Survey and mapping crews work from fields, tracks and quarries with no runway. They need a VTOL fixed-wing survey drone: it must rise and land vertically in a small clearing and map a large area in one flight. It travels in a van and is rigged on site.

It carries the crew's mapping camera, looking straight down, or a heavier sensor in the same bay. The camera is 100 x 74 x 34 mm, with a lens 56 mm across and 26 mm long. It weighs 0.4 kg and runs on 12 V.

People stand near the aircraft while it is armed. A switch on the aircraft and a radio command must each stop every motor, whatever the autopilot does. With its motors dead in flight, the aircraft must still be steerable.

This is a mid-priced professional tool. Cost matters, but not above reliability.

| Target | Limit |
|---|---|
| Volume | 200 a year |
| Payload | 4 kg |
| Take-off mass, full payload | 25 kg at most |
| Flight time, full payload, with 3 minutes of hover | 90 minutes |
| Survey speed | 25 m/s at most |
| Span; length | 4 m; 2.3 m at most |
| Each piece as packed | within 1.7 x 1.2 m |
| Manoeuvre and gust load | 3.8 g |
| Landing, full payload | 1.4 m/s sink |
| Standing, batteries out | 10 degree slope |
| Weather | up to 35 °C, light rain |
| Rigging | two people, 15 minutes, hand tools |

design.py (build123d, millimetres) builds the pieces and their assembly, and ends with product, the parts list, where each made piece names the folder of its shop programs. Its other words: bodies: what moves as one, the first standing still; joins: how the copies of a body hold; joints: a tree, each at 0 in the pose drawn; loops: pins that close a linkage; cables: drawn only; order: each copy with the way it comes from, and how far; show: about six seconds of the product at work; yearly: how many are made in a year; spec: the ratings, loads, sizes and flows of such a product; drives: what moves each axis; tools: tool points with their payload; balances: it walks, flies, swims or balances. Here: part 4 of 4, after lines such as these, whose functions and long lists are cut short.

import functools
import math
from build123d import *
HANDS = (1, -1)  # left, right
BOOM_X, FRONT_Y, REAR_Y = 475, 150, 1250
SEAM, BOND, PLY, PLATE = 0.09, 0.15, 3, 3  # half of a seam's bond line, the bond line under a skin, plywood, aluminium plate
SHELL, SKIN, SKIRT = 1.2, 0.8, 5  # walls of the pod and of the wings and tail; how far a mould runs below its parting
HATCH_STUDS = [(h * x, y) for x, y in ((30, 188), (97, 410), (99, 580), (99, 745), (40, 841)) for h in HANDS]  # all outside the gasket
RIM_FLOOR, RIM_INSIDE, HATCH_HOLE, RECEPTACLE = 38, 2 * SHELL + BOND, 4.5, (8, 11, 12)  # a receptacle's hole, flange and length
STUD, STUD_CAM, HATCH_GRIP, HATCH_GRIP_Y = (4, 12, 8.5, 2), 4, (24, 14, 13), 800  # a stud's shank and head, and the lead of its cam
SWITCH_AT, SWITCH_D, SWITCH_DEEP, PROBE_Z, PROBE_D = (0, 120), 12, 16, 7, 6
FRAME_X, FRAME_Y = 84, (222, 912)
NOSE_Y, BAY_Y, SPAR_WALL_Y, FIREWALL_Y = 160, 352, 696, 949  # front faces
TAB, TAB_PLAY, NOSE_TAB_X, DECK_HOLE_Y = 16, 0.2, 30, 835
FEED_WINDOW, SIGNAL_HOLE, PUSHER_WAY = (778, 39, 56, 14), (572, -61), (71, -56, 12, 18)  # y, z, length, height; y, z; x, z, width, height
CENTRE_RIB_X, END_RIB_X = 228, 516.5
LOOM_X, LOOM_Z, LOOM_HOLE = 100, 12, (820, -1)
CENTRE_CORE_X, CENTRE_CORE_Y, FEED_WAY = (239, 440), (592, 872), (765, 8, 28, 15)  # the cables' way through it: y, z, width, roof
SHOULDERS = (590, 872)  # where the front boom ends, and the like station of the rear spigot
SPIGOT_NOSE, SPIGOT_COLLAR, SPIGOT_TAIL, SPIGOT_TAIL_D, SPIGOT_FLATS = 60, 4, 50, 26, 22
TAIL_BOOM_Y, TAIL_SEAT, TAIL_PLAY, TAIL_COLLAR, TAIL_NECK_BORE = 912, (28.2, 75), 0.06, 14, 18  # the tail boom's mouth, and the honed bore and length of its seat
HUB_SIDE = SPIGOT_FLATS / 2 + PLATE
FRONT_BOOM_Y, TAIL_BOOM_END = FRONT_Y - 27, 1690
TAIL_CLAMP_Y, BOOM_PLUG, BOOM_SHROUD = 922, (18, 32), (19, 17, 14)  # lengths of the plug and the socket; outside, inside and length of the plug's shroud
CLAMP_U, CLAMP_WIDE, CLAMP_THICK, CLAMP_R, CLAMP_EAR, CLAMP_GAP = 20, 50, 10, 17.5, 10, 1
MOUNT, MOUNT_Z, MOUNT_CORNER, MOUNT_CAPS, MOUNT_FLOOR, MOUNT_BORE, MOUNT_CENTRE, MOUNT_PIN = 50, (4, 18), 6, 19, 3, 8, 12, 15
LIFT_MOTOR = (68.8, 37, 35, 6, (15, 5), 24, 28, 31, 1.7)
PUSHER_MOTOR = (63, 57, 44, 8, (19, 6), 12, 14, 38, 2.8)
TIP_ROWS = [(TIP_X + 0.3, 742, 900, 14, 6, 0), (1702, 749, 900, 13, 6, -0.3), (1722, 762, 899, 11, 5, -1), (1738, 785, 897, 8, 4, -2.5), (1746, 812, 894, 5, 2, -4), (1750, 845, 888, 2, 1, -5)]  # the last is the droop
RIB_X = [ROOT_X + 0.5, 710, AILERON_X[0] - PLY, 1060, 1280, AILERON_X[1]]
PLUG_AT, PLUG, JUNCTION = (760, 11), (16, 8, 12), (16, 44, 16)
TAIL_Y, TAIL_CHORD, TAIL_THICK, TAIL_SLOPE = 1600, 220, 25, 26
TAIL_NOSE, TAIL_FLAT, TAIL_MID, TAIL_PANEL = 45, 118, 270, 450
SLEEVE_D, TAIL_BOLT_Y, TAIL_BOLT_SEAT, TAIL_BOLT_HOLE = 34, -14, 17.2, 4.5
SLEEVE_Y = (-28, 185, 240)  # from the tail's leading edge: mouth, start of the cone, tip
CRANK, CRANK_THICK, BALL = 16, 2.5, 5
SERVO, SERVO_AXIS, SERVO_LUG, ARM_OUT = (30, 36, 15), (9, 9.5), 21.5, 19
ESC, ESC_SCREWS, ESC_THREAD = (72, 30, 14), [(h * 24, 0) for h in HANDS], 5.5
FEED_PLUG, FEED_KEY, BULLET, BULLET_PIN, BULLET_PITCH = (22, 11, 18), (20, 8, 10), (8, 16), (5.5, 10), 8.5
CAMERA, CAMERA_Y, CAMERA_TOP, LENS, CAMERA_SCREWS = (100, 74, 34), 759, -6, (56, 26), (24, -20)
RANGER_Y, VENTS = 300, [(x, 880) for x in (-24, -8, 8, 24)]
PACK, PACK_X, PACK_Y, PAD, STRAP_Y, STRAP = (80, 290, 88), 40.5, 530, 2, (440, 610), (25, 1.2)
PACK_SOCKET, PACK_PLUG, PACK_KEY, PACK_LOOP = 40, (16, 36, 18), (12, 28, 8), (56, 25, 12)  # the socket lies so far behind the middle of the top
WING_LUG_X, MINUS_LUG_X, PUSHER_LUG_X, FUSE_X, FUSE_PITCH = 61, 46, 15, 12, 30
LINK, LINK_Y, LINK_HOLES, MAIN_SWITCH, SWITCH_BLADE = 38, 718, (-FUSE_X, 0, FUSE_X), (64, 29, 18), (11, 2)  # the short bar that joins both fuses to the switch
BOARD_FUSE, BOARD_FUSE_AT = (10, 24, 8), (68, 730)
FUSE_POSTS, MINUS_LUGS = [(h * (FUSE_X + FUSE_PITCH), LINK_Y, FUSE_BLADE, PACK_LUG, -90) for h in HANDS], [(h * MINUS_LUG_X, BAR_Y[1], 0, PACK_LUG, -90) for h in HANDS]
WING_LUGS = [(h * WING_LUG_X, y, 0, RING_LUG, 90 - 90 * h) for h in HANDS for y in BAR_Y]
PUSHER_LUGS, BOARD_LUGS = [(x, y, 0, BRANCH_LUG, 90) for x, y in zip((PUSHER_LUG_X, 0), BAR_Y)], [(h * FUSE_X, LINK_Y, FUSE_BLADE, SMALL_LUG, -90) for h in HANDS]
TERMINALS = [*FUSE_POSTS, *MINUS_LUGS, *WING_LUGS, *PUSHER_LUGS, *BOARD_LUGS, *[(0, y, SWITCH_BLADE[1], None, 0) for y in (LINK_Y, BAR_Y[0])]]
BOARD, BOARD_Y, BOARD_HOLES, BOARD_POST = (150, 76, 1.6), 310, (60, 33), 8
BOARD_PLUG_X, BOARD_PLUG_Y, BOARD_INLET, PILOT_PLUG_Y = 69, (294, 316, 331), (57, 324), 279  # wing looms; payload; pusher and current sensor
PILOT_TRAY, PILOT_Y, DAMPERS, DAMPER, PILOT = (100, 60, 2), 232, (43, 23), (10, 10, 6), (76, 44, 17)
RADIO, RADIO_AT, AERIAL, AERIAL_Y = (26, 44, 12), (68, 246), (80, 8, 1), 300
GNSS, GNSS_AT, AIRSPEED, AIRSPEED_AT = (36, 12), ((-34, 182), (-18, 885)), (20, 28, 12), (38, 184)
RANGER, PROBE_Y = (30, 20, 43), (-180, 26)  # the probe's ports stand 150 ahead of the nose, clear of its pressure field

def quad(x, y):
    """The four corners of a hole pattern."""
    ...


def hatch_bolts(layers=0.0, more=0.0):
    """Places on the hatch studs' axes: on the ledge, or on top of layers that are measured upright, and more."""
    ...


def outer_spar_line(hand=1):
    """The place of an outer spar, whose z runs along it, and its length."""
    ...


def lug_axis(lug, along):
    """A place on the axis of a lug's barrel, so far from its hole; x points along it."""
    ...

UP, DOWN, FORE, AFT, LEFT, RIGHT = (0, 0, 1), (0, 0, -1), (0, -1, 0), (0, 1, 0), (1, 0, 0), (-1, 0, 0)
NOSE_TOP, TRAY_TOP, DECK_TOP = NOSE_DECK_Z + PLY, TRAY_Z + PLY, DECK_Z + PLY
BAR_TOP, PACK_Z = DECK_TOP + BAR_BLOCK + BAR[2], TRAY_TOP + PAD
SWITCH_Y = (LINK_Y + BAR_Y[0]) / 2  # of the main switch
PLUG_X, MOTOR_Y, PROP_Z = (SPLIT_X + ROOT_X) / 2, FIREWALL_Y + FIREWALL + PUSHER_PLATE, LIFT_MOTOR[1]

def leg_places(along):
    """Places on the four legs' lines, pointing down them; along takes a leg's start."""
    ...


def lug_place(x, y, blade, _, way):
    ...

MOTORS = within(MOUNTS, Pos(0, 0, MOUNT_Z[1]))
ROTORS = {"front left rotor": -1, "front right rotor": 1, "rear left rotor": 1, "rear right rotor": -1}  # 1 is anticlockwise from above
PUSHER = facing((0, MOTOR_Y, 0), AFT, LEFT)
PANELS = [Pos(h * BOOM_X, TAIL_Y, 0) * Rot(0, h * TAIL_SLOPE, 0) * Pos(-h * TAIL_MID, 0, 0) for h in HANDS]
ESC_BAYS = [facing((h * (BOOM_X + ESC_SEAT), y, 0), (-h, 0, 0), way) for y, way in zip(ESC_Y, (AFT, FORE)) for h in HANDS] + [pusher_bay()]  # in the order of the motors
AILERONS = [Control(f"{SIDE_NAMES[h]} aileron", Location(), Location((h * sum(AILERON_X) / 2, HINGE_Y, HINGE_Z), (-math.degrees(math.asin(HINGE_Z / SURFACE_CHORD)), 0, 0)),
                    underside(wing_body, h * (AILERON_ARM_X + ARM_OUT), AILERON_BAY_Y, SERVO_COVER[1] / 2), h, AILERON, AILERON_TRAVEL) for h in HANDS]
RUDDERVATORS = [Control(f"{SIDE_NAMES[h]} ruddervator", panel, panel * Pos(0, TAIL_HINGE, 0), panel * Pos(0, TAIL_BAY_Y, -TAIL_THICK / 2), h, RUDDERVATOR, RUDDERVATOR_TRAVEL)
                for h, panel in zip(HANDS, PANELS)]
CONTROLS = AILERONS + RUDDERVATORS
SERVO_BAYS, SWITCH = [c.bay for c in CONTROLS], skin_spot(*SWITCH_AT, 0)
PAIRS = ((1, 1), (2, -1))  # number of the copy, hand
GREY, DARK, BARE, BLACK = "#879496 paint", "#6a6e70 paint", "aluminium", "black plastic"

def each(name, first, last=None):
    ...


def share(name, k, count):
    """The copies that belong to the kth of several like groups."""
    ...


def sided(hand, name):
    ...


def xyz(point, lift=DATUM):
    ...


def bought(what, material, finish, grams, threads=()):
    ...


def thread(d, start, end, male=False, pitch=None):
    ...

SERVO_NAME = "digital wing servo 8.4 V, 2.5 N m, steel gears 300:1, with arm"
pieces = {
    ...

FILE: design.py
    "Phase plug": bought("bullet plug 5.5 mm, 100 A, with sleeve", "brass", BLACK, 2.5), "Collar pin": bought("spring pin ISO 8752, 4 x 6", "spring steel", "blackened steel", 0.4),
    "Hub pin": bought("spring pin ISO 8752, 4 x 8", "spring steel", "blackened steel", 0.5), "Key pin": bought("spring pin ISO 8752, 3 x 6", "spring steel", "blackened steel", 0.2),
    **{name: bought("glass tape 20 wide, wetted with epoxy", "glass fibre", "#cfd6c4 plastic", grams) for name, grams in (("Pod tape", 36), ("Left wing tape", 17), ("Right wing tape", 17), ("Tail tape", 7))},
    **{f"{hand} {name} core": bought("wing core cut from extruded polystyrene foam, 45 kg/m3", "foam", "#d9cf9a plastic", grams) for hand in ("Left", "Right") for name, grams in (("wing", 185), ("centre", 60))},
    "Servo case": bought(SERVO_NAME, "aluminium", "#26282b paint", 38),
    "Servo output": bought(SERVO_NAME, "aluminium", BARE, 3, [thread(2, *[(h * CRANK_THICK / 2 - ARM_OUT, 0, -CRANK) for h in HANDS])]),
    **{f"{name} link{part}": bought(f"ball-link pushrod M2.5, {round(controls[0].reach.length)} between centres", material, finish, grams)
       for name, controls in (("Aileron", AILERONS), ("Ruddervator", RUDDERVATORS)) for part, material, finish, grams in (("", "steel", BLACK, 3.5), (" ball", "brass", "brass", 0.4))},
    "Hinge bush": bought("bronze plain bearing 4 x 6 x 4", "sintered bronze", "bronze", 0.5),
    "Thumb screw": bought("tall thumb screw M4 x 20, steel stud with locking patch", "aluminium", "#3a3d40 paint", 6, [thread(4, (0, 0, 0), (0, 0, -2 * CLAMP_EAR), True)]),
    "Hatch stud": bought("captive quarter-turn stud 4 x 12", "stainless steel 304", "steel", 1.8, [thread(STUD[0], (0, 0, -4), (0, 0, -STUD[1]), True, STUD_CAM)]),
    "Hatch receptacle": bought("bond-in quarter-turn receptacle for a 4 mm stud, with spring and detent", "aluminium", BARE, 1.4, [thread(STUD[0], (0, 0, 0), (0, 0, -RECEPTACLE[2]), pitch=STUD_CAM)]),
    "Sealing washer": bought("self-adhesive sealing washer that retains a 4 mm stud", "rubber EPDM", "black rubber", 0.1),
    "Hatch gasket": bought("self-adhesive foam gasket tape 6 x 1.5", "foam", "black rubber", 3),
    "Lock cap": bought("ribbed blanking plug for a 10 mm hole", "rubber EPDM", "#879496 plastic", 0.4),
    **{f"{where} grommet": bought("rubber edge strip", "rubber EPDM", "black rubber", 0.6) for where in ("Hub", "Boom", "Firewall")},
    "Foot": bought("cellular polyurethane buffer 40 x 50, 350 kg/m3", "foam", "black rubber", 22),
    "Camera": bought("mapping camera 12 V 10 W, 61 megapixels, with lens", "aluminium", "#26282b paint", 400,
                     [thread(3, (x, y, CAMERA_SCREWS[1] - CAMERA_TOP), (x - math.copysign(6, x), y, CAMERA_SCREWS[1] - CAMERA_TOP)) for x, y in quad(CAMERA[0] / 2, CAMERA_SCREWS[0])]),
    "Camera window": bought("optical glass disc 58 x 2", "glass", "clear", 13),
    "Battery pack": bought("lithium battery pack 12S 44.4 V 22.5 Ah, with protection, thermistor and lifting loop", "lithium cells", "#2b3f66 plastic", 4750),
    "Battery strap": {**bought("hook-and-loop strap 25 wide", "fabric", BLACK, 14), "flexible": True},
    "Pack plug": bought("polarised two-pole battery plug with latch, 180 A, 300 A peak", "PA6", BLACK, 24),
    "Main fuse": bought("MIDI fuse 58 V 150 A, M5", "PA6", BLACK, 8),
    "Main switch": bought("solid-state main switch 60 V 400 A, with pre-charge, overcurrent trip and current output", "aluminium", "#26282b paint", 70),
    "Board fuse": bought("blade fuse holder with 58 V 7.5 A fuse", "PA6", BLACK, 5),
    **{f"{name} lug": bought(f"crimp tube lug M5, {gauge} AWG, with a shrink sleeve on its barrel", "copper", "tin", grams) for name, gauge, grams in (("Pack", 6, 8), ("Ring", 8, 4), ("Branch", 12, 2), ("Small", 20, 1))},
    "Junction block": bought("potted junction block, 2 x 150 A and 8 signal ways", "PA6", BLACK, 28),
    **{name: bought(f"floating blind-mating {name.split()[1]}, 3 poles, 5 A", "PA6", BLACK, 3) for name in ("Wing plug", "Wing socket", "Tail plug", "Boom socket")},
    **{name: bought(f"sealed floating blind-mating round {name.split()[1]}, 2 x 80 A and 5 x 5 A", "PA6", BLACK, 18) for name in ("Boom plug", "Spigot socket")},
    "Board spacer": bought("hexagon spacer M3 x 8", "brass", "brass", 1.2, [thread(3, (0, 0, 0), (0, 0, BOARD_POST))]),
    "Damper": bought("waisted silicone gel damper 10 x 10, M3, 0.8 N/mm", "silicone", "black rubber", 1.5, [thread(3, (0, 0, 0), (0, 0, DAMPER[1]))]),
    "Autopilot": bought("autopilot 5 V 3 W, with three inertial units, barometer and compass", "aluminium", "#d2691e paint", 75),
    "Telemetry radio": bought("telemetry radio 900 MHz, 5 V 4 W, with stop relay", "aluminium", "#26282b paint", 25),
    "Satellite receiver": bought("RTK satellite receiver 5 V 1 W, with correction link", "aluminium", "#26282b paint", 25),
    "Radio antenna": bought("self-adhesive dipole antenna", "FR4", BLACK, 2),
    "Satellite antenna": bought("satellite patch antenna", "ABS", BLACK, 22),
    "Airspeed sensor": bought("differential pressure sensor 5 V", "ABS", BLACK, 8),
    "Airspeed probe": bought("pitot-static tube 6 x 206", "aluminium", BARE, 11),
    "Rangefinder": bought("laser rangefinder 5 V 1 W, 100 m", "aluminium", "#26282b paint", 20),
    "Arming switch": bought("sealed latching push switch 12 mm, two poles", "aluminium", GREY, 6, [thread(SWITCH_D, (0, 0, 0), (0, 0, -10), True)]),
    "Switch seal": bought("sealing washer M12", "rubber EPDM", "black rubber", 0.1),
    "Switch nut": bought("panel nut M12 x 0.75", "brass", "nickel", 1, [thread(SWITCH_D, (0, 0, 0), (0, 0, 2))]),
}

bodies, joins, joints, loops, drives = {"airframe": []}, [], [], [], []


def join(how, first, *others):
    joins.extend([first, other, how] for other in others)


def hinge(name, on, at, axis, **more):
    joints.append({"name": name, "type": "hinge", "on": on, "moves": name, "at": xyz(at), "axis": xyz(axis, 0), **more})


def put(way, travel, *copies, **more):
    return {"put": list(copies), "from": xyz(way, 0), "travel": travel, **more}


def group(name, first, *steps):
    """What is built aside, on the copies first."""
    return {"group": name, "steps": [{"put": first}, *steps]}


def motor_copies(name, k):
    return [f"{name} stator-{k}", f"{name} winding-{k}", *share(f"{name} bearing", k, 2), f"{name} bell-{k}", f"{name} rotor-{k}"]


# Every machine screw that goes into aluminium, a spacer or a damper is set with medium threadlocker.
# "glue" is epoxy, but for the avionics, antennas, sensors, pads and gasket, which stick on adhesive tape
# Joiners, pins, lock tongues and plugs are bonded while mated to their other halves, which takes up the scatter of the ribs.

# The skeleton is slotted and bonded, and the shells are bonded onto it
DECKS, SPARS, FRAMES = ["Nose deck-1", "Battery tray-1", "Spar bulkhead-1", "Power deck-1"], ["Main spar-1", "Rear spar-1"], each("Side frame", 1, 2)
RIBS, BRACKETS = each("Centre rib", 1, 2) + each("End rib", 1, 2), ["Front leg bracket-1", "Rear leg bracket-1"]
for frame in FRAMES:
    join("glue", frame, *DECKS, *SPARS, *BRACKETS, "Bay bulkhead-1", "Lower shell-1", "Hatch rim-1")
for spar in SPARS:
    join("glue", spar, *RIBS, *each("Hub plate", 1, 4))
for shell in ("Lower shell-1", "Upper shell-1"):
    join("glue", shell, *RIBS, "Nose bulkhead-1", "Firewall-1", "Pod tape-1")
join("glue", "Lower shell-1", "Upper shell-1", "Bay bulkhead-1", "Spar bulkhead-1", "Belly frame-1")
join("glue", "Upper shell-1", *each("Hub plate", 1, 4))
join("glue", "Hatch rim-1", "Upper shell-1", "Hatch gasket-1", *each("Hatch receptacle", 1, len(HATCH_STUDS)))
join("glue", "Hatch-1", "Hatch grip-1", *each("Sealing washer", 1, len(HATCH_STUDS)))
join("press", "Upper shell-1", *each("Lock cap", 1, 2))
join("glue", "Main spar-1", "Spar doubler-1")
join("glue", "Firewall-1", "Firewall grommet-1")
join("glue", "Nose deck-1", "Nose bulkhead-1", "Telemetry radio-1", "Satellite receiver-1", "Satellite antenna-1", "Airspeed sensor-1", "Rangefinder-1")
join("glue", "Power deck-1", "Firewall-1", "Spar bulkhead-1", "Bus block-1", *each("Board fuse", 1, 2), "Satellite antenna-2")
join("glue", "Battery tray-1", *each("Battery pad", 1, 2), *each("Pack stop", 1, 2))
join("glue", "Autopilot tray-1", "Autopilot-1")
join("glue", "Probe holder-1", "Nose bulkhead-1", "Upper shell-1")
join("glue", "Payload drawer-1", "Camera window-1")
join("glue", "Bus block-1", *each("Terminal nut", 1, len(TERMINALS)))

order = [
    {"put": ["Side frame-2"]}, *[put(LEFT, 200, copy) for copy in DECKS + BRACKETS], put(LEFT, 30, "Side frame-1"),
    put(DOWN, 80, *each("Payload rail", 1, 2)), put(UP, 170, "Bay bulkhead-1"), put(FORE, 30, "Nose bulkhead-1"), put(AFT, 30, "Firewall-1"), put(FORE, 20, "Firewall grommet-1"),
    put(LEFT, 700, *SPARS), put(LEFT, 800, "Spar doubler-1")]
for k, h in PAIRS:
    out = (h, 0, 0)
    join("glue", f"Centre rib-{k}", f"Junction block-{k}")
    join("glue", f"End rib-{k}", f"Wing socket-{k}")
    join("glue", f"Side frame-{k}", f"Radio antenna-{k}")
    join("glue", f"Tail spigot-{k}", f"Spigot socket-{k}")
    join("press", f"Boom spigot-{k}", f"Key pin-{k}")
    screws, pins, cleats = share("Hub screw", k, 8), share("Hub pin", k, 8), [f"Front leg cleat-{k}", f"Rear leg cleat-{k}"]
    spigots, plates = [f"Boom spigot-{k}", f"Tail spigot-{k}"], [f"Hub plate-{k}", f"Hub plate-{k + 2}"]
    for cleat, bracket, plate in zip(cleats, BRACKETS, (k, k + 2)):
        join("glue", cleat, bracket, f"Side frame-{k}")
        join("glue", f"Hub plate-{plate}", f"Hub grommet-{plate}", *spigots)
    for n, pin in enumerate(pins):
        join("press", pin, plates[::h][n // 4], spigots[n // 2 % 2])
    for seat, main, rear in ((plates[0], f"Hub collar-{k}", k), (plates[1], f"Hub collar-{k + 2}", k + 2), (f"Side frame-{k}", f"Frame collar-{k}", k + 4)):
        join("glue", main, seat, "Main spar-1")
        join("glue", f"Rear collar-{rear}", seat, "Rear spar-1")
    collar_steps = []
    for n, way in ((k, out), (k + 2, (-h, 0, 0))):
        for pin in share("Collar pin", n, 2):
            join("press", pin, f"Hub collar-{n}", f"Hub plate-{n}")
        collar_steps += [put(way, 30, f"Hub collar-{n}", f"Rear collar-{n}", f"Hub grommet-{n}"), put(way, 30, *share("Collar pin", n, 2))]
    join("glue", sided(h, "centre core"), *SPARS, "Lower shell-1", "Upper shell-1")
    order += [
        put(out, 30, *cleats, *each("Rail screw", 1, 4)[k - 1::2]), put(UP, 100, f"Radio antenna-{k}", path=[[-3 * h, 0, 0], [0, 0, 100]]),
        put(out, 450, f"Frame collar-{k}", f"Rear collar-{k + 4}"), put(out, 320, f"Centre rib-{k}"), put(out, 320, f"Junction block-{k}"),
        group(f"hub {k}", [f"Hub plate-{k + 2}"], put(out, 40, *spigots), put(out, 20, f"Hub plate-{k}"), put(LEFT, 20, *pins[:4]), put(RIGHT, 20, *pins[4:]), put(LEFT, 20, *screws[:4]),
              put(RIGHT, 20, *screws[4:]), put(UP, 20, f"Key pin-{k}"), put(out, 30, f"Lock block-{k}"), put(out, 30, *share("Block screw", k, 2)), *collar_steps,
              put(AFT, 45, f"Spigot socket-{k}")),
        put(out, 100, f"@hub {k}"), put(out, 20, f"End rib-{k}"), put(out, 30, f"Wing socket-{k}")]

# Electrics and harness, then the cores and the shells
order += [
    group("bus", ["Bus block-1"], put(UP, 20, *each("Terminal nut", 1, len(TERMINALS))), put(LEFT, 150, *each("Bus bar", 1, 2)), put(UP, 20, "Link bar-1"),
          put(UP, 30, *each("Main fuse", 1, 2), "Main switch-1"),
          put(UP, 20, *each("Pack lug", 1, 4), *each("Ring lug", 1, 4), *each("Branch lug", 1, 2), *each("Small lug", 1, 2)),
          *[put(UP, 20, *each(name, 1, len(TERMINALS))) for name in ("Terminal washer", "Terminal screw")]),
    put(UP, 130, *each("Battery pad", 1, 2), *each("Pack stop", 1, 2)), put(UP, 60, "@bus"), put(UP, 60, *each("Board fuse", 1, 2), "Satellite antenna-2"), put(UP, 40, "Bus cover-1"), put(UP, 40, *each("Bus cover screw", 1, 2)),
    put(UP, 110, *each("Board spacer", 1, 4), *each("Damper", 1, 4), "Telemetry radio-1", "Satellite receiver-1", "Satellite antenna-1", "Airspeed sensor-1"),
    put(DOWN, 80, *each("Board screw", 1, 4), *each("Damper screw", 1, 4), "Rangefinder-1"), put(UP, 100, "Power board-1", "Autopilot tray-1"),
    put(UP, 100, *each("Board screw", 5, 8), *each("Damper screw", 5, 8), "Autopilot-1"),
    put(UP, 50, "Left centre core-1", "Right centre core-1"), group("belly", ["Lower shell-1"], put(UP, 40, "Belly frame-1"), put(UP, 40, "Pod tape-1")), put(DOWN, 120, "@belly"),
    group("back", ["Hatch rim-1"], *[put(Plane(bolt).z_dir, 40, f"Hatch receptacle-{k}") for k, bolt in enumerate(hatch_bolts(), 1)], put(UP, 60, "Hatch gasket-1"), put(UP, 100, "Upper shell-1"),
          *[put(Plane(SWITCH).z_dir, 40, copy) for copy in ("Switch seal-1", "Arming switch-1")], put(-Plane(SWITCH).z_dir, 80, "Switch nut-1")),
    put(UP, 120, "@back"), put(FORE, 190, "Probe holder-1")]

# Legs and booms. A leg's screw is reached through the hatch or the payload bay. The feeds are threaded with bare contacts, which snap into their plugs afterwards.
for k, (place, leg) in enumerate(zip(leg_places(lambda start: start), each("Front leg", 1, 2) + each("Rear leg", 1, 2)), 1):
    join("glue", f"Foot shoe-{k}", leg, f"Foot-{k}")
    way_out = [[0, -24, 0], [0, 0, 160]] if k < 3 else [[0, -60, 0], [0, 0, -100]]
    order += [put(Plane(place).z_dir, 80, leg), put(FORE, 24, f"Leg screw-{k}", path=way_out), put(Plane(place).z_dir, 40, f"Foot shoe-{k}"), put(DOWN, 20, f"Foot-{k}")]
for k, h in PAIRS:
    tail_boom = sided(h, "tail boom")
    join("glue", f"Front boom-{k}", f"Boom spigot-{k}", f"Controller frame-{k}")
    join("glue", tail_boom, f"Boom end-{k}", f"Boom plug-{k}", f"Boom grommet-{k}", f"Controller frame-{k + 2}")
    join("glue", f"Boom end-{k}", f"Boom socket-{k}")
    join("clamp", tail_boom, f"Tail spigot-{k}", f"Clamp saddle-{k}", f"Clamp cap-{8 + k}")
    order += [
        put(FORE, 80, f"Front boom-{k}"), put((h, 0, 0), 30, f"Controller frame-{k}"),
        group(f"tail boom {k}", [tail_boom], put((h, 0, 0), 30, f"Controller frame-{k + 2}"), put(FORE, 110, f"Boom plug-{k}"), put(UP, 20, f"Boom grommet-{k}"), put(AFT, 20, f"Boom end-{k}"),
              put(AFT, 20, f"Boom socket-{k}")),
        put(AFT, 90, f"@tail boom {k}"), put(UP, 50, f"Clamp saddle-{k}"), put(UP, 30, f"Boom lock screw-{k}"), put(DOWN, 50, f"Clamp cap-{8 + k}"), put(DOWN, 50, *share("Thumb screw", k, 2))]

# Lift rotors and pusher: direct drive, 7,500 and 7,000 rpm. The rotors lift 51 kg in all; a hover at 28 kg asks 1.7 N m of each for some minutes.
# The pusher runs anticlockwise as seen from behind, so that its drag tightens its nut.
PROPELLERS = ["Clockwise propeller-1", "Anticlockwise propeller-1", "Anticlockwise propeller-2", "Clockwise propeller-2"]
last_steps = []
for k, ((name, turn), motor, propeller) in enumerate(zip(ROTORS.items(), MOTORS, PROPELLERS), 1):
    end, side = "Front" if k < 3 else "Rear", 2 - k % 2
    boom = f"Front boom-{side}" if k < 3 else sided(HANDS[side - 1], "tail boom")
    bodies[name] = [f"Lift bell-{k}", f"Lift rotor-{k}", propeller, f"Propeller plate-{k}", *share("Propeller screw", k, 4)]
    hinge(name, "airframe", motor.position, (0, 0, turn))
    drives.append({"joint": name, "by": [f"Lift stator-{k}", f"Lift rotor-{k}"], "rated": 1.8, "peak": 3.1, "speed": 7500 * 6})
    join("clamp", boom, f"Motor mount-{k}", *share("Clamp cap", k, 2))
    join("press", f"Motor mount-{k}", f"Key pin-{k + 2}")
    join("glue", boom, f"{end} upper fairing-{side}")
    order += [
        group(f"motor {k}", [f"Motor mount-{k}"], put(UP, 20, f"Key pin-{k + 2}"), put(UP, 30, *motor_copies("Lift", k)), put(DOWN, 30, *share("Motor screw", k, 4))),
        put(UP, 50, f"{end} upper fairing-{side}"), put(UP, 50, f"@motor {k}"), put(DOWN, 50, *share("Clamp cap", k, 2)), put(DOWN, 50, *share("Clamp screw", k, 4)),
        put(DOWN, 50, f"{end} lower fairing-{side}"), put(DOWN, 50, *share("Fairing screw", k, 2))]
    last_steps += [put(UP, 40, propeller), put(UP, 30, f"Propeller plate-{k}"), put(UP, 30, *share("Propeller screw", k, 4))]
bodies["pusher"] = ["Pusher bell-1", "Pusher rotor-1", "Pusher propeller-1", "Propeller washer-1", "Propeller nut-1"]
hinge("pusher", "airframe", PUSHER.position, AFT)
drives.append({"joint": "pusher", "by": ["Pusher stator-1", "Pusher rotor-1"], "rated": 1.8, "peak": 3, "speed": 7000 * 6})
order += [group("pusher motor", ["Pusher mount-1"], put(AFT, 30, *motor_copies("Pusher", 1)), put(FORE, 30, *each("Pusher screw", 1, 4))),
          put(AFT, 60, "@pusher motor"), put(AFT, 100, *each("Firewall screw", 1, 4))]
last_steps += [put(AFT, 60, copy) for copy in bodies["pusher"][2:]]

# Controllers: each is laid in its frame and plugged in there, and then covered. A motor is changed by pulling its three bullets and drawing them out one by one.
for k, bay in enumerate(ESC_BAYS, 1):
    outside, along, bullets = -Plane(bay).z_dir, Plane(bay).x_dir * (FEED_KEY[2] + 0.5), share("Phase plug", k, 3)
    covers = [f"Controller cover-{k}", f"Heat sink-{k}"] if k < 5 else ["Belly cover-1"]
    join("press", f"Motor controller-{k}", f"Feed plug-{k}", *bullets)
    order += [
        put(outside, 40, f"Motor controller-{k}"), *[put(outside, 40, *plugs, path=[xyz(along * way, 0), xyz(outside * 40, 0)]) for way, plugs in zip(HANDS, ([f"Feed plug-{k}"], bullets))],
        *[put(outside, 30, cover) for cover in covers], put(outside, 30, *share("Controller screw", k, 2), *share("Controller cover screw", k, 4))]

# Control surfaces: the servo turns its arm, and the link moves the surface by the same angle. The airload is 0.3 N m at 30 m/s.
servo_steps, lug_steps = [], []
for k, c in enumerate(CONTROLS, 1):
    kind, side, inboard = c.name.split()[1], 2 - k % 2, c.span * -c.hand
    skins, ribs, screws = [sided(c.hand, f"{which} {kind} skin") for which in ("lower", "upper")], [*share("Hinge rib", k, 3), f"Horn-{k}"], share("Link screw", k, 2)
    link, balls, above = f"{kind.title()} link-{side}", share(f"{kind.title()} link ball", side, 2), Plane(c.surface).z_dir
    bushes = share("Hinge bush", k, 4)
    bodies[c.name] = [*skins, *ribs, *bushes[:3], balls[1], screws[1]]
    bodies[f"{c.name} servo"], bodies[f"{c.name} link"] = [f"Servo output-{k}", balls[0], screws[0]], [link]
    hinge(f"{c.name} servo", "airframe", c.output.position, c.span, range=[-c.travel, c.travel])
    hinge(f"{c.name} link", f"{c.name} servo", c.balls[0].position, c.span)
    hinge(c.name, "airframe", c.surface.position, c.span)
    loops.append({"between": [f"{c.name} link", c.name], "at": xyz(c.balls[1].position), "axis": xyz(c.span, 0)})
    drives.append({"joint": f"{c.name} servo", "by": [f"Servo case-{k}", f"Servo output-{k}"], "rated": 1.5, "peak": 2.5, "speed": 400})
    join("glue", skins[0], skins[1], *ribs)
    join("glue", skins[1], *ribs)
    join("glue", ribs[2], ribs[3])
    for bush, seat in zip(bushes, [*ribs[:3], f"Hinge lug-{k}"]):
        join("glue", bush, seat)
    fit_bushes = [put(above, 40, bush, path=[xyz(Plane(place).z_dir * 6, 0), xyz(way * 80, 0)]) for bush, place, way in zip(bushes, c.bushes, [above] * 3 + [Vector(AFT)])]
    lug_steps.append([put(AFT, 80, f"Hinge lug-{k}"), fit_bushes[3]])
    join("glue", f"Hinge lug-{k}", f"Aileron web-{side}" if k < 3 else f"Tail web-{side}")
    through_slot = [xyz(move, 0) for move in (above * 3, above * 5 + Plane(c.surface).y_dir * 3, above * 30)]
    order.append(group(c.name, skins[:1], put(above, 40, *ribs[:3]), *fit_bushes[:3], put(above, 40, ribs[3], path=through_slot), put(above, 30, skins[1])))
    servo_steps.append([
        put(c.below, 50, f"Servo case-{k}", f"Servo output-{k}"), put(c.below, 50, *share("Servo screw", k, 2)), put(c.below, 40, f"Servo cover-{k}"),
        put(c.below, 30, *share("Servo cover screw", k, 4)), put(c.below, 30, link, *balls), put(inboard, 15, *screws)])

# Tail: each panel is bonded onto the apex joiner, and the whole slides onto both booms. Its bolts are shear pins, drawn up only snug.
tail_steps = []
for (k, h), c in zip(PAIRS, RUDDERVATORS):
    skins, ribs, ends = [f"Lower tail skin-{k}", f"Upper tail skin-{k}"], share("Tail rib", k, 2), ["Apex joiner-1", sided(h, "tail socket")]
    down = c.span * h
    join("glue", skins[0], skins[1], f"Servo frame-{k + 2}")
    for skin in skins:
        join("glue", skin, *ribs, *ends, f"Tail web-{k}", f"Tail tape-{k}")
    join("glue", f"Tail spar-{k}", *ribs, *ends)
    join("glue", f"Ruddervator rod-{k}", *ends)
    join("glue", ends[1], f"Tail plug-{k}")
    order.append(group(f"panel {k}", [f"Tail spar-{k}"], *[put(c.span * v, 200, rib) for v, rib in zip(HANDS, ribs)], put(AFT, 20, f"Tail web-{k}"), put(c.below, 30, skins[0]),
                       put(-c.below, 40, f"Servo frame-{k + 2}", f"Tail tape-{k}"), put(-c.below, 30, skins[1]), *lug_steps[k + 1]))
    tail_steps += [put(down, 60, f"@panel {k}"), put(AFT, 80, f"@{c.name}"), put(down, 480, f"Ruddervator rod-{k}"), put(down, 60, ends[1]), put(FORE, 140, f"Tail plug-{k}"), *servo_steps[k + 1]]
order += [group("tail", ["Apex joiner-1"], *tail_steps), put(AFT, 160, "@tail"), put(UP, 60, *each("Tail bolt", 1, 2)), put(DOWN, 30, *each("Tail nut", 1, 2))]

# Outer wings: ribs on the spars, the core over them, then the skins; each slides on, and one screw locks it
for (k, h), c in zip(PAIRS, AILERONS):
    out, inward, skins = (h, 0, 0), (-h, 0, 0), [sided(h, "lower wing skin"), sided(h, "upper wing skin")]
    ribs = [f"{name} rib-{k}" for name in ("Root", "Joiner", "Inner aileron", "Servo", "Middle aileron", "Outer aileron")]
    join("glue", f"Wing main spar-{k}", *ribs[:4], f"Wing joiner-{k}")
    join("glue", f"Wing rear spar-{k}", *ribs, f"Incidence pin-{k}")
    join("glue", f"Wing outer spar-{k}", *ribs[2:])
    join("glue", ribs[0], f"Lock tongue-{k}", f"Wing plug-{k}")
    join("glue", f"Aileron rod-{k}", ribs[2], ribs[5])
    join("glue", skins[0], skins[1], f"Servo frame-{k}")
    for skin in skins:
        join("glue", skin, *ribs, f"Aileron web-{k}", *[sided(h, f"wing {part}") for part in ("tip", "tape", "core")])
    join("glue", sided(h, "wing core"), *[f"Wing {which} spar-{k}" for which in ("main", "rear", "outer")])
    order += [
        group(f"underside {k}", skins[:1], put(UP, 30, f"Servo frame-{k}")),
        group(f"wing {k}", ribs[:1], put(out, 40, f"Wing main spar-{k}", f"Wing rear spar-{k}"), put(out, 1050, f"Lock tongue-{k}", f"Wing plug-{k}"),
              *[put(out, 850, rib) for rib in ribs[1:]], put(Plane(outer_spar_line(h)[0]).z_dir, 800, f"Wing outer spar-{k}"), put(AFT, 80, f"Aileron web-{k}"),
              put(inward, 280, f"Wing joiner-{k}", f"Incidence pin-{k}"), put(UP, 50, sided(h, "wing core")), put(DOWN, 50, f"@underside {k}"), put(UP, 50, sided(h, "wing tape")),
              put(UP, 50, skins[1]), *lug_steps[k - 1], put(AFT, 80, f"@{c.name}"), put(out, 820, f"Aileron rod-{k}"),
              put(out, 40, sided(h, "wing tip")), *servo_steps[k - 1]),
        put(out, 280, f"@wing {k}"), put(UP, 40, f"Lock screw-{k}"), put(UP, 20, f"Lock cap-{k}")]

# Payload, batteries, hatch, airspeed probe, and last the propellers
for strap in each("Battery strap", 1, 2):
    join("tie", strap, "Battery tray-1", *each("Battery pack", 1, 2))
for k, _ in PAIRS:
    join("press", f"Battery pack-{k}", f"Pack plug-{k}")
order += [
    group("payload", ["Payload drawer-1"], put(UP, 80, "Camera window-1"), put(UP, 80, "Camera-1"), put(LEFT, 30, *each("Camera screw", 1, 4)[::2]), put(RIGHT, 30, *each("Camera screw", 1, 4)[1::2])),
    put(DOWN, 100, "@payload"), put(DOWN, 100, *each("Drawer screw", 1, 4)), put(UP, 140, *each("Battery pack", 1, 2)), {"put": each("Battery strap", 1, 2), "in_place": "tied"},
    put(UP, 70, *each("Pack plug", 1, 2), path=[[0, 0, PACK_KEY[2] + 7], [0, 60, 60]]),
    group("hatch", ["Hatch-1"], put(UP, 30, "Hatch grip-1", *each("Sealing washer", 1, len(HATCH_STUDS)))), put(UP, 60, "@hatch"),
    *[put(Plane(place).z_dir, 30, f"Hatch stud-{k}") for k, place in enumerate(hatch_bolts(), 1)], put(FORE, 50, "Airspeed probe-1"), put(DOWN, 20, "Probe screw-1"), *last_steps]


def lead(d, finish, *corners, beside=0.0):
    """A cable along straight runs between corners, which it rounds at a radius of 3.3 diameters: its own, or those of a thicker one that it is tied beside."""
    points = [Vector(corner) for corner in corners]
    ways = [(b - a).normalized() for a, b in zip(points, points[1:])]
    through = [(points[0], ways[0])]
    for corner, a, b in zip(points[1:], ways, ways[1:]):
        reach = max(3.3 * max(d, beside) * math.tan(math.radians(a.get_angle(b)) / 2), 2)
        through += [(corner - a * reach, a), (corner + b * reach, b)]
    through.append((points[-1], ways[-1]))
    apart = [stop for stop, ahead in zip(through, through[1:]) if (ahead[0] - stop[0]).length > 1]
    return {"d": d, "finish": finish, "through": [["airframe", xyz(point), xyz(way, 0)] for point, way in apart + through[-1:]]}


def three_cores(across, *corners, beside=0.0):
    """Minus, plus and signal side by side."""
    return [lead(CORE, colour, *[Vector(corner) + Vector(across) * k * (CORE + 0.05) for corner in corners], beside=beside) for k, colour in enumerate((MINUS, PLUS, SIGNAL), -1)]


def abreast(aside, above, *corners):
    """The corners of a cable that keeps its place beside a route: so far to its left, and so far above it."""
    points = [Vector(corner) for corner in corners]
    lefts = [Vector(a.Y - b.Y, b.X - a.X).normalized() for a, b in zip(points, points[1:])]
    return [point + (a + b) * aside / (1 + a.dot(b)) + Vector(0, 0, above) for point, a, b in zip(points, lefts[:1] + lefts, lefts + lefts[-1:])]


def on_side(hand, *corners):
    return [(hand * x, y, z) for x, y, z in corners]


def lug_end(terminal, on=0.0):
    """The mouth of a terminal's lug, or a point further on."""
    return tuple((lug_place(*terminal) * lug_axis(terminal[3], terminal[3][2] + on)).position)


def plug_end(k, way, across, on=0.0, rise=0.0):
    """Where a lead leaves controller k's feed plug (way 1) or a phase plug (way -1), or a point further on and further in."""
    return (ESC_BAYS[k] * Pos(way * (ESC[0] / 2 + (FEED_PLUG[2] if way > 0 else BULLET[1]) + on), across, ESC[2] / 2 + rise)).position


def into_boom(k, way, level):
    """From a plug of a left lift controller, the double bend through its slot into the boom. level is -1, 0 or 1, from below; the middle lead bends first and deepest."""
    up = level * Plane(ESC_BAYS[k]).y_dir.Z
    pitch, (start, deep) = FEED_PITCH if way > 0 else BULLET_PITCH, (12.5, 19.5) if level else (10, 23.5)
    return [plug_end(k, way, up * pitch), plug_end(k, way, up * pitch, start), plug_end(k, way, up * STACK, start + 9, deep)]


PLUS, MINUS, SIGNAL, PHASES = "#c0281e plastic", "black rubber", "#c8c8c8 plastic", ("#1b1c1e plastic", "#d8b020 plastic", "#2858b0 plastic")
TRUNK, MAIN, BRANCH, LOOM, TWIN, THIN, COAX, CORE, LANE = 8, 6.5, 4.2, 4.5, 3.5, 2.4, 1.6, 1.2, 4.3  # cables' diameters (6, 8 and 12 AWG first), and the pitch of three phases
STACK, FEED_PITCH, BESIDE = 2.35, 5, 3.4  # a feed's two leads lie so far above and below its line, on their way and at the plug; thin leads lie so far beside them
FEED = [(BRANCH, MINUS, -1), (COAX, SIGNAL, 0), (BRANCH, PLUS, 1)]
SOCKET_Z, SUPPLY_Z = NOSE_TOP + BOARD_POST + BOARD[2] + 7, 19.3
JUNCTION_IN, JUNCTION_OUT = (CENTRE_RIB_X + (PLY + v * JUNCTION[0]) / 2 for v in (-1, 1))
JUNCTION_Y, (WAY_Y, WAY_Z), SIDE_LANE = PLUG_AT[0], FEED_WAY[:2], 73.5  # the last lies beside the payload
SPIGOT_ENDS = SHOULDERS[0] + SPIGOT_COLLAR + SPIGOT_TAIL + 4, SHOULDERS[1] - SPIGOT_COLLAR - SPIGOT_TAIL
PILOT_Z, PILOT_FRONT, PILOT_REAR, FUSE_Z = 4, PILOT_Y - PILOT[1] / 2, PILOT_Y + PILOT[1] / 2, DECK_TOP + BOARD_FUSE[2] / 2
BOOM_IN, BOOM_OUT = TAIL_BOOM_Y + TAIL_SEAT[1] - BOOM_PLUG[1], TAIL_BOOM_Y + TAIL_SEAT[1] + BOOM_PLUG[0]
OUTLET, PLUG_REAR, GAP_Y = LIFT_MOTOR[7], PACK_Y + PACK_SOCKET + PACK_PLUG[1] / 2, PACK_Y + PACK[1] / 2 + 4.5  # the last lies between the packs and the end of the frames' last window
# The feeds: through the core and the hub's window, under a spar, and into the spigots
TO_FRONT = [(JUNCTION_OUT, WAY_Y - 8, WAY_Z), (BOOM_X, WAY_Y - 8, WAY_Z), (BOOM_X, 724, -7), (BOOM_X, 690, -7), (BOOM_X, SPIGOT_ENDS[0], 0), (BOOM_X, SHOULDERS[0] - SPIGOT_NOSE, 0)]
TO_REAR = [(JUNCTION_OUT, WAY_Y + 8, WAY_Z), (BOOM_X, WAY_Y + 8, WAY_Z), (BOOM_X, 796, -4.2), (BOOM_X, 805, -4.2), (BOOM_X, SPIGOT_ENDS[1], 0), (BOOM_X, BOOM_IN, 0)]
TO_PUSHER = [(-PUSHER_WAY[0], 672, PUSHER_WAY[1]), (-PUSHER_WAY[0], 703, PUSHER_WAY[1]), (-SIDE_LANE, 790, -42), (-70, 850, -2), (-50, 895, 0), (-PUSHER_MOTOR[7], 935, 0), (-PUSHER_MOTOR[7], MOTOR_Y, 0)]

cables = []
for k, colour in enumerate(PHASES, -1):
    mouth, bend = (plug_end(4, -1, k * BULLET_PITCH, on) for on in (0, 6.5))
    cables.append(lead(BRANCH, colour, mouth, bend, *abreast(0, k * STACK * 2, (bend.X / 2, *TO_PUSHER[0][1:]), *TO_PUSHER)))
for v, colour, lug in zip(HANDS, (PLUS, MINUS), PUSHER_LUGS):
    drop, level, (mouth, bend) = DECK_HOLE_Y + 4 - v * LANE / 2, lug_end(lug, 4), (plug_end(4, 1, -v * FEED_PITCH, on) for on in (0, 6.5))
    cables.append(lead(BRANCH, colour, lug_end(lug), level, (lug[0], drop, level[2]), *[Vector(point) + Vector(0, 0, v * STACK) for point in (
        (lug[0], drop, -36), (SIDE_LANE, drop, -36), (PUSHER_WAY[0], 703, PUSHER_WAY[1]), (PUSHER_WAY[0], 685, PUSHER_WAY[1]), (45, 640, PUSHER_WAY[1]), (45, 507, PUSHER_WAY[1]),
        (bend.X, 507, PUSHER_WAY[1]))], bend, mouth))
for (number, h), aileron, post, minus, small in zip(PAIRS, AILERONS, FUSE_POSTS, MINUS_LUGS, BOARD_LUGS):
    low, high = (PACK_Z + PACK[2] + 5.5 + k * (TRUNK + 0.2) for k in range(2))
    cables += [
        lead(TRUNK, PLUS, *on_side(h, (PACK_X, PLUG_REAR, low), (PACK_X, PLUG_REAR + 10, low), (26, 630, low), (abs(post[0]), 655, low)), lug_end(post, 23), lug_end(post)),
        lead(TRUNK, MINUS, *on_side(h, (PACK_X, PLUG_REAR, high), (PACK_X, PLUG_REAR + 10, high), (26, 630, high), (MINUS_LUG_X, 690, high)), lug_end(minus, 58), lug_end(minus))]
    for v, colour, lug in zip((-1, 1), (PLUS, MINUS), WING_LUGS[2 * number - 2:]):
        cables.append(lead(MAIN, colour, lug_end(lug), lug_end(lug, 18), *on_side(h, (185, JUNCTION_Y + 8 * v, PLUG_AT[1]), (JUNCTION_IN, JUNCTION_Y + 8 * v, PLUG_AT[1]))))
    for d, colour, level in FEED:
        aside, rear = 0 if level else BESIDE, into_boom(2, 1, level)
        cables += [lead(d, colour, *on_side(h, *corners), beside=BRANCH) for corners in (
            abreast(-aside, level * STACK, *TO_FRONT) + into_boom(0, 1, level)[::-1], abreast(aside, level * STACK, *TO_REAR), [*rear, (rear[2].X, BOOM_OUT, rear[2].Z)])]
    for colour, level, lane in zip(PHASES, (0, -1, 1), (-LANE, 0, LANE)):
        cables += [lead(BRANCH, colour, *on_side(h, *into_boom(k, -1, level), (BOOM_X + lane, y - OUTLET, level * 3), (BOOM_X + lane, y - OUTLET, MOUNT_Z[1]))) for k, y in ((0, FRONT_Y), (2, REAR_Y))]
    in_tail = lambda x, y, z: (PANELS[number - 1] * Pos(h * x, y, z)).position
    servo_side, bolt = (aileron.case * Pos(-SERVO[0] / 2, -2 * SERVO_AXIS[0], 0)).position, TAIL_Y + TAIL_BOLT_Y
    fuse_x, (fuse_front, fuse_rear) = BOARD_FUSE_AT[0], (BOARD_FUSE_AT[1] + v * BOARD_FUSE[1] / 2 for v in (-1, 1))
    inlet = lambda v: [(x, BOARD_INLET[1] - 1.5 * v, z) for x, z in ((BOARD_INLET[0], SOCKET_Z + 8), (BOARD_INLET[0], SUPPLY_Z), (LOOM_X + v, SUPPLY_Z))] + [(LOOM_X + v, BAY_Y + 20, SUPPLY_Z)]
    cables += [
        *three_cores(UP, *on_side(h, (JUNCTION_OUT, WAY_Y, WAY_Z), (BOOM_X + HUB_SIDE + 2, WAY_Y, WAY_Z), (PLUG_X - PLUG[2] - 5, *PLUG_AT), (PLUG_X - PLUG[2], *PLUG_AT))),
        *three_cores(UP, *on_side(h, (PLUG_X + PLUG[2], *PLUG_AT), (RIB_X[3] + 22, PLUG_AT[0], 9)), servo_side - Vector(h * 14, 0, 0), servo_side),
        *three_cores(UP, *on_side(h, *abreast(-BESIDE, 0, *TO_REAR)), beside=BRANCH),
        *three_cores(UP, *on_side(h, (BOOM_X - 9, BOOM_OUT, 0), (BOOM_X - 9, bolt + 12, 0), (BOOM_X, TAIL_BOOM_END - 30, 0), (BOOM_X, TAIL_BOOM_END - PLUG[2], 0))),
        *three_cores(Plane(PANELS[number - 1]).z_dir, in_tail(TAIL_MID, TAIL_BOOM_END - TAIL_Y + PLUG[2], 0), in_tail(TAIL_MID, 114, 0), in_tail(110, 114, 0), in_tail(50, 82, -3), in_tail(SERVO[0] / 2, 82, -3)),
        lead(LOOM, MINUS, *on_side(h, *[(x, BOARD_PLUG_Y[0], z) for x, z in ((BOARD_PLUG_X, SOCKET_Z), (BOARD_PLUG_X, 23), (LOOM_X, 23))], (LOOM_X, 660, 28.5), (LOOM_X, JUNCTION_Y - 17, 28.5),
                                   (185, JUNCTION_Y - 17, PLUG_AT[1]), (JUNCTION_IN, JUNCTION_Y - 17, PLUG_AT[1]))),
        lead(COAX, PLUS, lug_end(small), *on_side(h, (FUSE_X, SPAR_WALL_Y - 1, lug_end(small)[2]), (30, SPAR_WALL_Y - 1, FUSE_Z), (fuse_x, SPAR_WALL_Y + 4, FUSE_Z), (fuse_x, fuse_front, FUSE_Z))),
        lead(COAX, PLUS, *on_side(h, *inlet(1), (LOOM_X + 1, GAP_Y - 2, SUPPLY_Z), (79, GAP_Y - 2, 22), (79, SPAR_WALL_Y - 4, FUSE_Z), (79, 750, FUSE_Z), (fuse_x, 750, FUSE_Z), (fuse_x, fuse_rear, FUSE_Z))),
        lead(COAX, MINUS, *on_side(h, *inlet(-1), (112, 620, 8), (112, 690, -6), (112, JUNCTION_Y + 17, -6), (150, JUNCTION_Y + 17, 7), (JUNCTION_IN, JUNCTION_Y + 17, 7))),
        *three_cores(AFT, *on_side(h, (PILOT[0] / 2, RADIO_AT[1], PILOT_Z), (*RADIO_AT, PILOT_Z), (*RADIO_AT, NOSE_TOP + RADIO[2]))),
        lead(COAX, MINUS, *on_side(h, (75, RADIO_AT[1] + RADIO[1] / 2, -12), (75, 282, -12), (FRAME_X - AERIAL[2], 282, -12)))]
second, third = ([(x, y, z) for x, z in ((BOARD_PLUG_X, SOCKET_Z), (BOARD_PLUG_X, top), (LOOM_X, top))] + [(LOOM_X, BAY_Y + 20, top)] for y, top in zip(BOARD_PLUG_Y[1:], (16, 9)))
to_switch = [(LOOM_X - 8, 420, 6), (LOOM_X - 8, 620, 33), (LOOM_X - 8, GAP_Y - 2, 33), (59, GAP_Y - 2, 33), (59, SWITCH_Y, 33), (MAIN_SWITCH[0] / 2, SWITCH_Y, 33)]
cables += [
    lead(TWIN, MINUS, *second, (LOOM_X + 5, 600, -22), (LOOM_X + 5, GAP_Y, -22), (30, GAP_Y, -22), (30, CAMERA_Y - CAMERA[1] / 2, -22)),
    lead(THIN, SIGNAL, *third, (LOOM_X - 4, 420, 9), (LOOM_X - 4, *SIGNAL_HOLE), (66, *SIGNAL_HOLE), (32, SIGNAL_HOLE[0], -64), (32, 511, -66), (0, 511, -66), plug_end(4, 1, 0, 8), plug_end(4, 1, 0)),
    lead(THIN, SIGNAL, *on_side(-1, *third, *to_switch)),
    lead(THIN, PLUS, (76, 260, NOSE_TOP + RADIO[2]), (76, 260, 3), (76, 280, 3), (LOOM_X - 7, 280, 3), (LOOM_X, BAY_Y - 8, 3), (LOOM_X, BAY_Y + 20, 3), *to_switch),
    lead(THIN, PLUS, *[(SWITCH * Pos(4, 0, SHELL + 0.6 - SWITCH_DEEP - on)).position for on in (0, 12)], (26, NOSE_Y - 10, 17), (26, NOSE_Y + 12, 17), (64, 205, 17), (64, 230, 17), (64, 230, NOSE_TOP + RADIO[2])),
    lead(COAX, MINUS, *on_side(-1, (76, 260, NOSE_TOP + RADIO[2]), (76, 260, 3), (76, 280, 3), (LOOM_X - 7, 280, 3), (LOOM_X, BAY_Y - 8, 3), (LOOM_X, BAY_Y + 20, 3), (LOOM_X - 6, 690, -5), (LOOM_X - 6, 790, -5), (LOOM_X - 3, *LOOM_HOLE),
                               (-GNSS_AT[1][0], *LOOM_HOLE)), (*GNSS_AT[1], LOOM_HOLE[1]), (*GNSS_AT[1], DECK_TOP)),
    lead(COAX, MINUS, (GNSS_AT[0][0] - GNSS[0] / 2, GNSS_AT[0][1], -13), (-66, GNSS_AT[0][1], -13), (-66, RADIO_AT[1] - RADIO[1] / 2, -13)),
    lead(LOOM, MINUS, (0, PILOT_Y + 12, PILOT_Z + 8), (0, PILOT_Y + 12, 30), (0, PILOT_PLUG_Y, 30), (0, PILOT_PLUG_Y, SOCKET_Z)),
    *three_cores(LEFT, (31, 194, NOSE_TOP + AIRSPEED[2]), (31, 194, PILOT_Z), (31, PILOT_FRONT, PILOT_Z)),
    *three_cores(LEFT, (-10, RANGER_Y - RANGER[1] / 2, -32), (-10, PILOT_REAR + 12.5, -32), (-10, PILOT_REAR + 12.5, PILOT_Z), (-10, PILOT_REAR, PILOT_Z)),
    *three_cores(LEFT, *[(SWITCH * Pos(0, 0, SHELL + 0.6 - SWITCH_DEEP - on)).position for on in (0, 12)], (-26, NOSE_Y - 10, 17), (-26, NOSE_Y + 12, 17), (-22, PILOT_FRONT - 14, PILOT_Z), (-22, PILOT_FRONT, PILOT_Z)),
    *[lead(THIN, "clear", (0, PROBE_Y[1], PROBE_Z + v * 1.3), (0, 180 + 4 * v, PROBE_Z + v * 1.3), (40, 180 + 4 * v, PROBE_Z + v * 1.3), (40, 180 + 4 * v, NOSE_TOP + AIRSPEED[2])) for v in HANDS]]

product = {
    "name": "VTOL fixed-wing survey drone", "yearly": 200, "pieces": pieces, "bodies": bodies, "joins": joins, "joints": joints, "loops": loops, "drives": drives,
    "tools": [{"on": "Payload drawer-1", "at": xyz((0, CAMERA_Y, CAMERA_TOP - CAMERA[2])), "payload_kg": 4}], "balances": True,  # a heavier sensor comes in a deeper drawer, on the same rails
    # 44.4 V: two packs in parallel, 115 A in hover, 170 A in the transition and 330 A with every motor at its peak, for seconds. Each pack gives half, through its own
    #   180 A plug, 6 AWG pair and 150 A fuse, to the link bar; either one alone keeps the controls and the pusher going. The main switch joins the link bar to the plus bar.
    #   8 AWG runs from the bars to each side's junction block. 12 AWG feeds each 80 A controller, the rear ones through the boom plugs and the pusher's straight from the bars,
    #   and its motor's three phases. The controllers brake by shorting the phases, and need no encoders. On a short the main switch trips before a fuse blows.
    #   The power board has two inlets. Each takes plus from the link bar, ahead of the switch, through a 7.5 A fuse of its own, and minus from its side's junction block, and starts
    #   softly, at 0.6 A. Each feeds one 5 V rail and one side's servos, every regulator through its own 3 A fuse: without drives, or with one inlet dead, the aircraft still glides.
    # Stop: the main switch's enable loop runs through the radio's stop relay and one pole of the arming switch. Either of them cuts all five drives, whatever the autopilot does,
    #   and the drives are dead while the hatch is worked. The switch's current output goes to the board.
    # 8 V, 5 A, one rail a side: power board, wing loom, junction block, then the aileron servo (through the wing plug) and the ruddervator servo (through the boom
    #   and tail plugs). A servo takes 0.4 A at full airload and 2.5 A stalled.
    #   The same loom carries the signals of both servos and of that side's two lift controllers. The pusher's controller has a signal lead of its own.
    # 5 V, 3 A, two rails: the autopilot, and from its ports the radio, satellite receiver, airspeed sensor, rangefinder and the arming switch's other pole.
    # 12 V, 3 A: the camera, with its trigger. Coaxial leads reach the four antennas, and two hoses the airspeed probe.
    # Looms are drawn as one cable each, without their ties and the small plugs at the avionics and servos
    "cables": cables,
    "order": order,
    "show": [
        {"move": {f"{c.name} servo": c.hand * c.travel for c in CONTROLS}, "seconds": 0.7},
        {"move": {f"{c.name} servo": -c.hand * c.travel for c in CONTROLS}, "seconds": 0.9},
        {"move": {f"{c.name} servo": 0 for c in CONTROLS}, "seconds": 0.5},
        {"move": {name: 1080 for name in ROTORS}, "seconds": 1.5, "steady": True},
        {"move": {"pusher": 720, **{name: 1800 for name in ROTORS}}, "seconds": 1.1, "steady": True},
        {"move": {"pusher": 1800, **{f"{c.name} servo": 12 for c in RUDDERVATORS}}, "seconds": 1.4, "steady": True}],
    "spec": {"size": [2 * TIP_ROWS[-1][0], TAIL_Y + SLEEVE_Y[2] - PROBE_Y[0], None], "volts": 44.4,
             "grams": 21400},
}
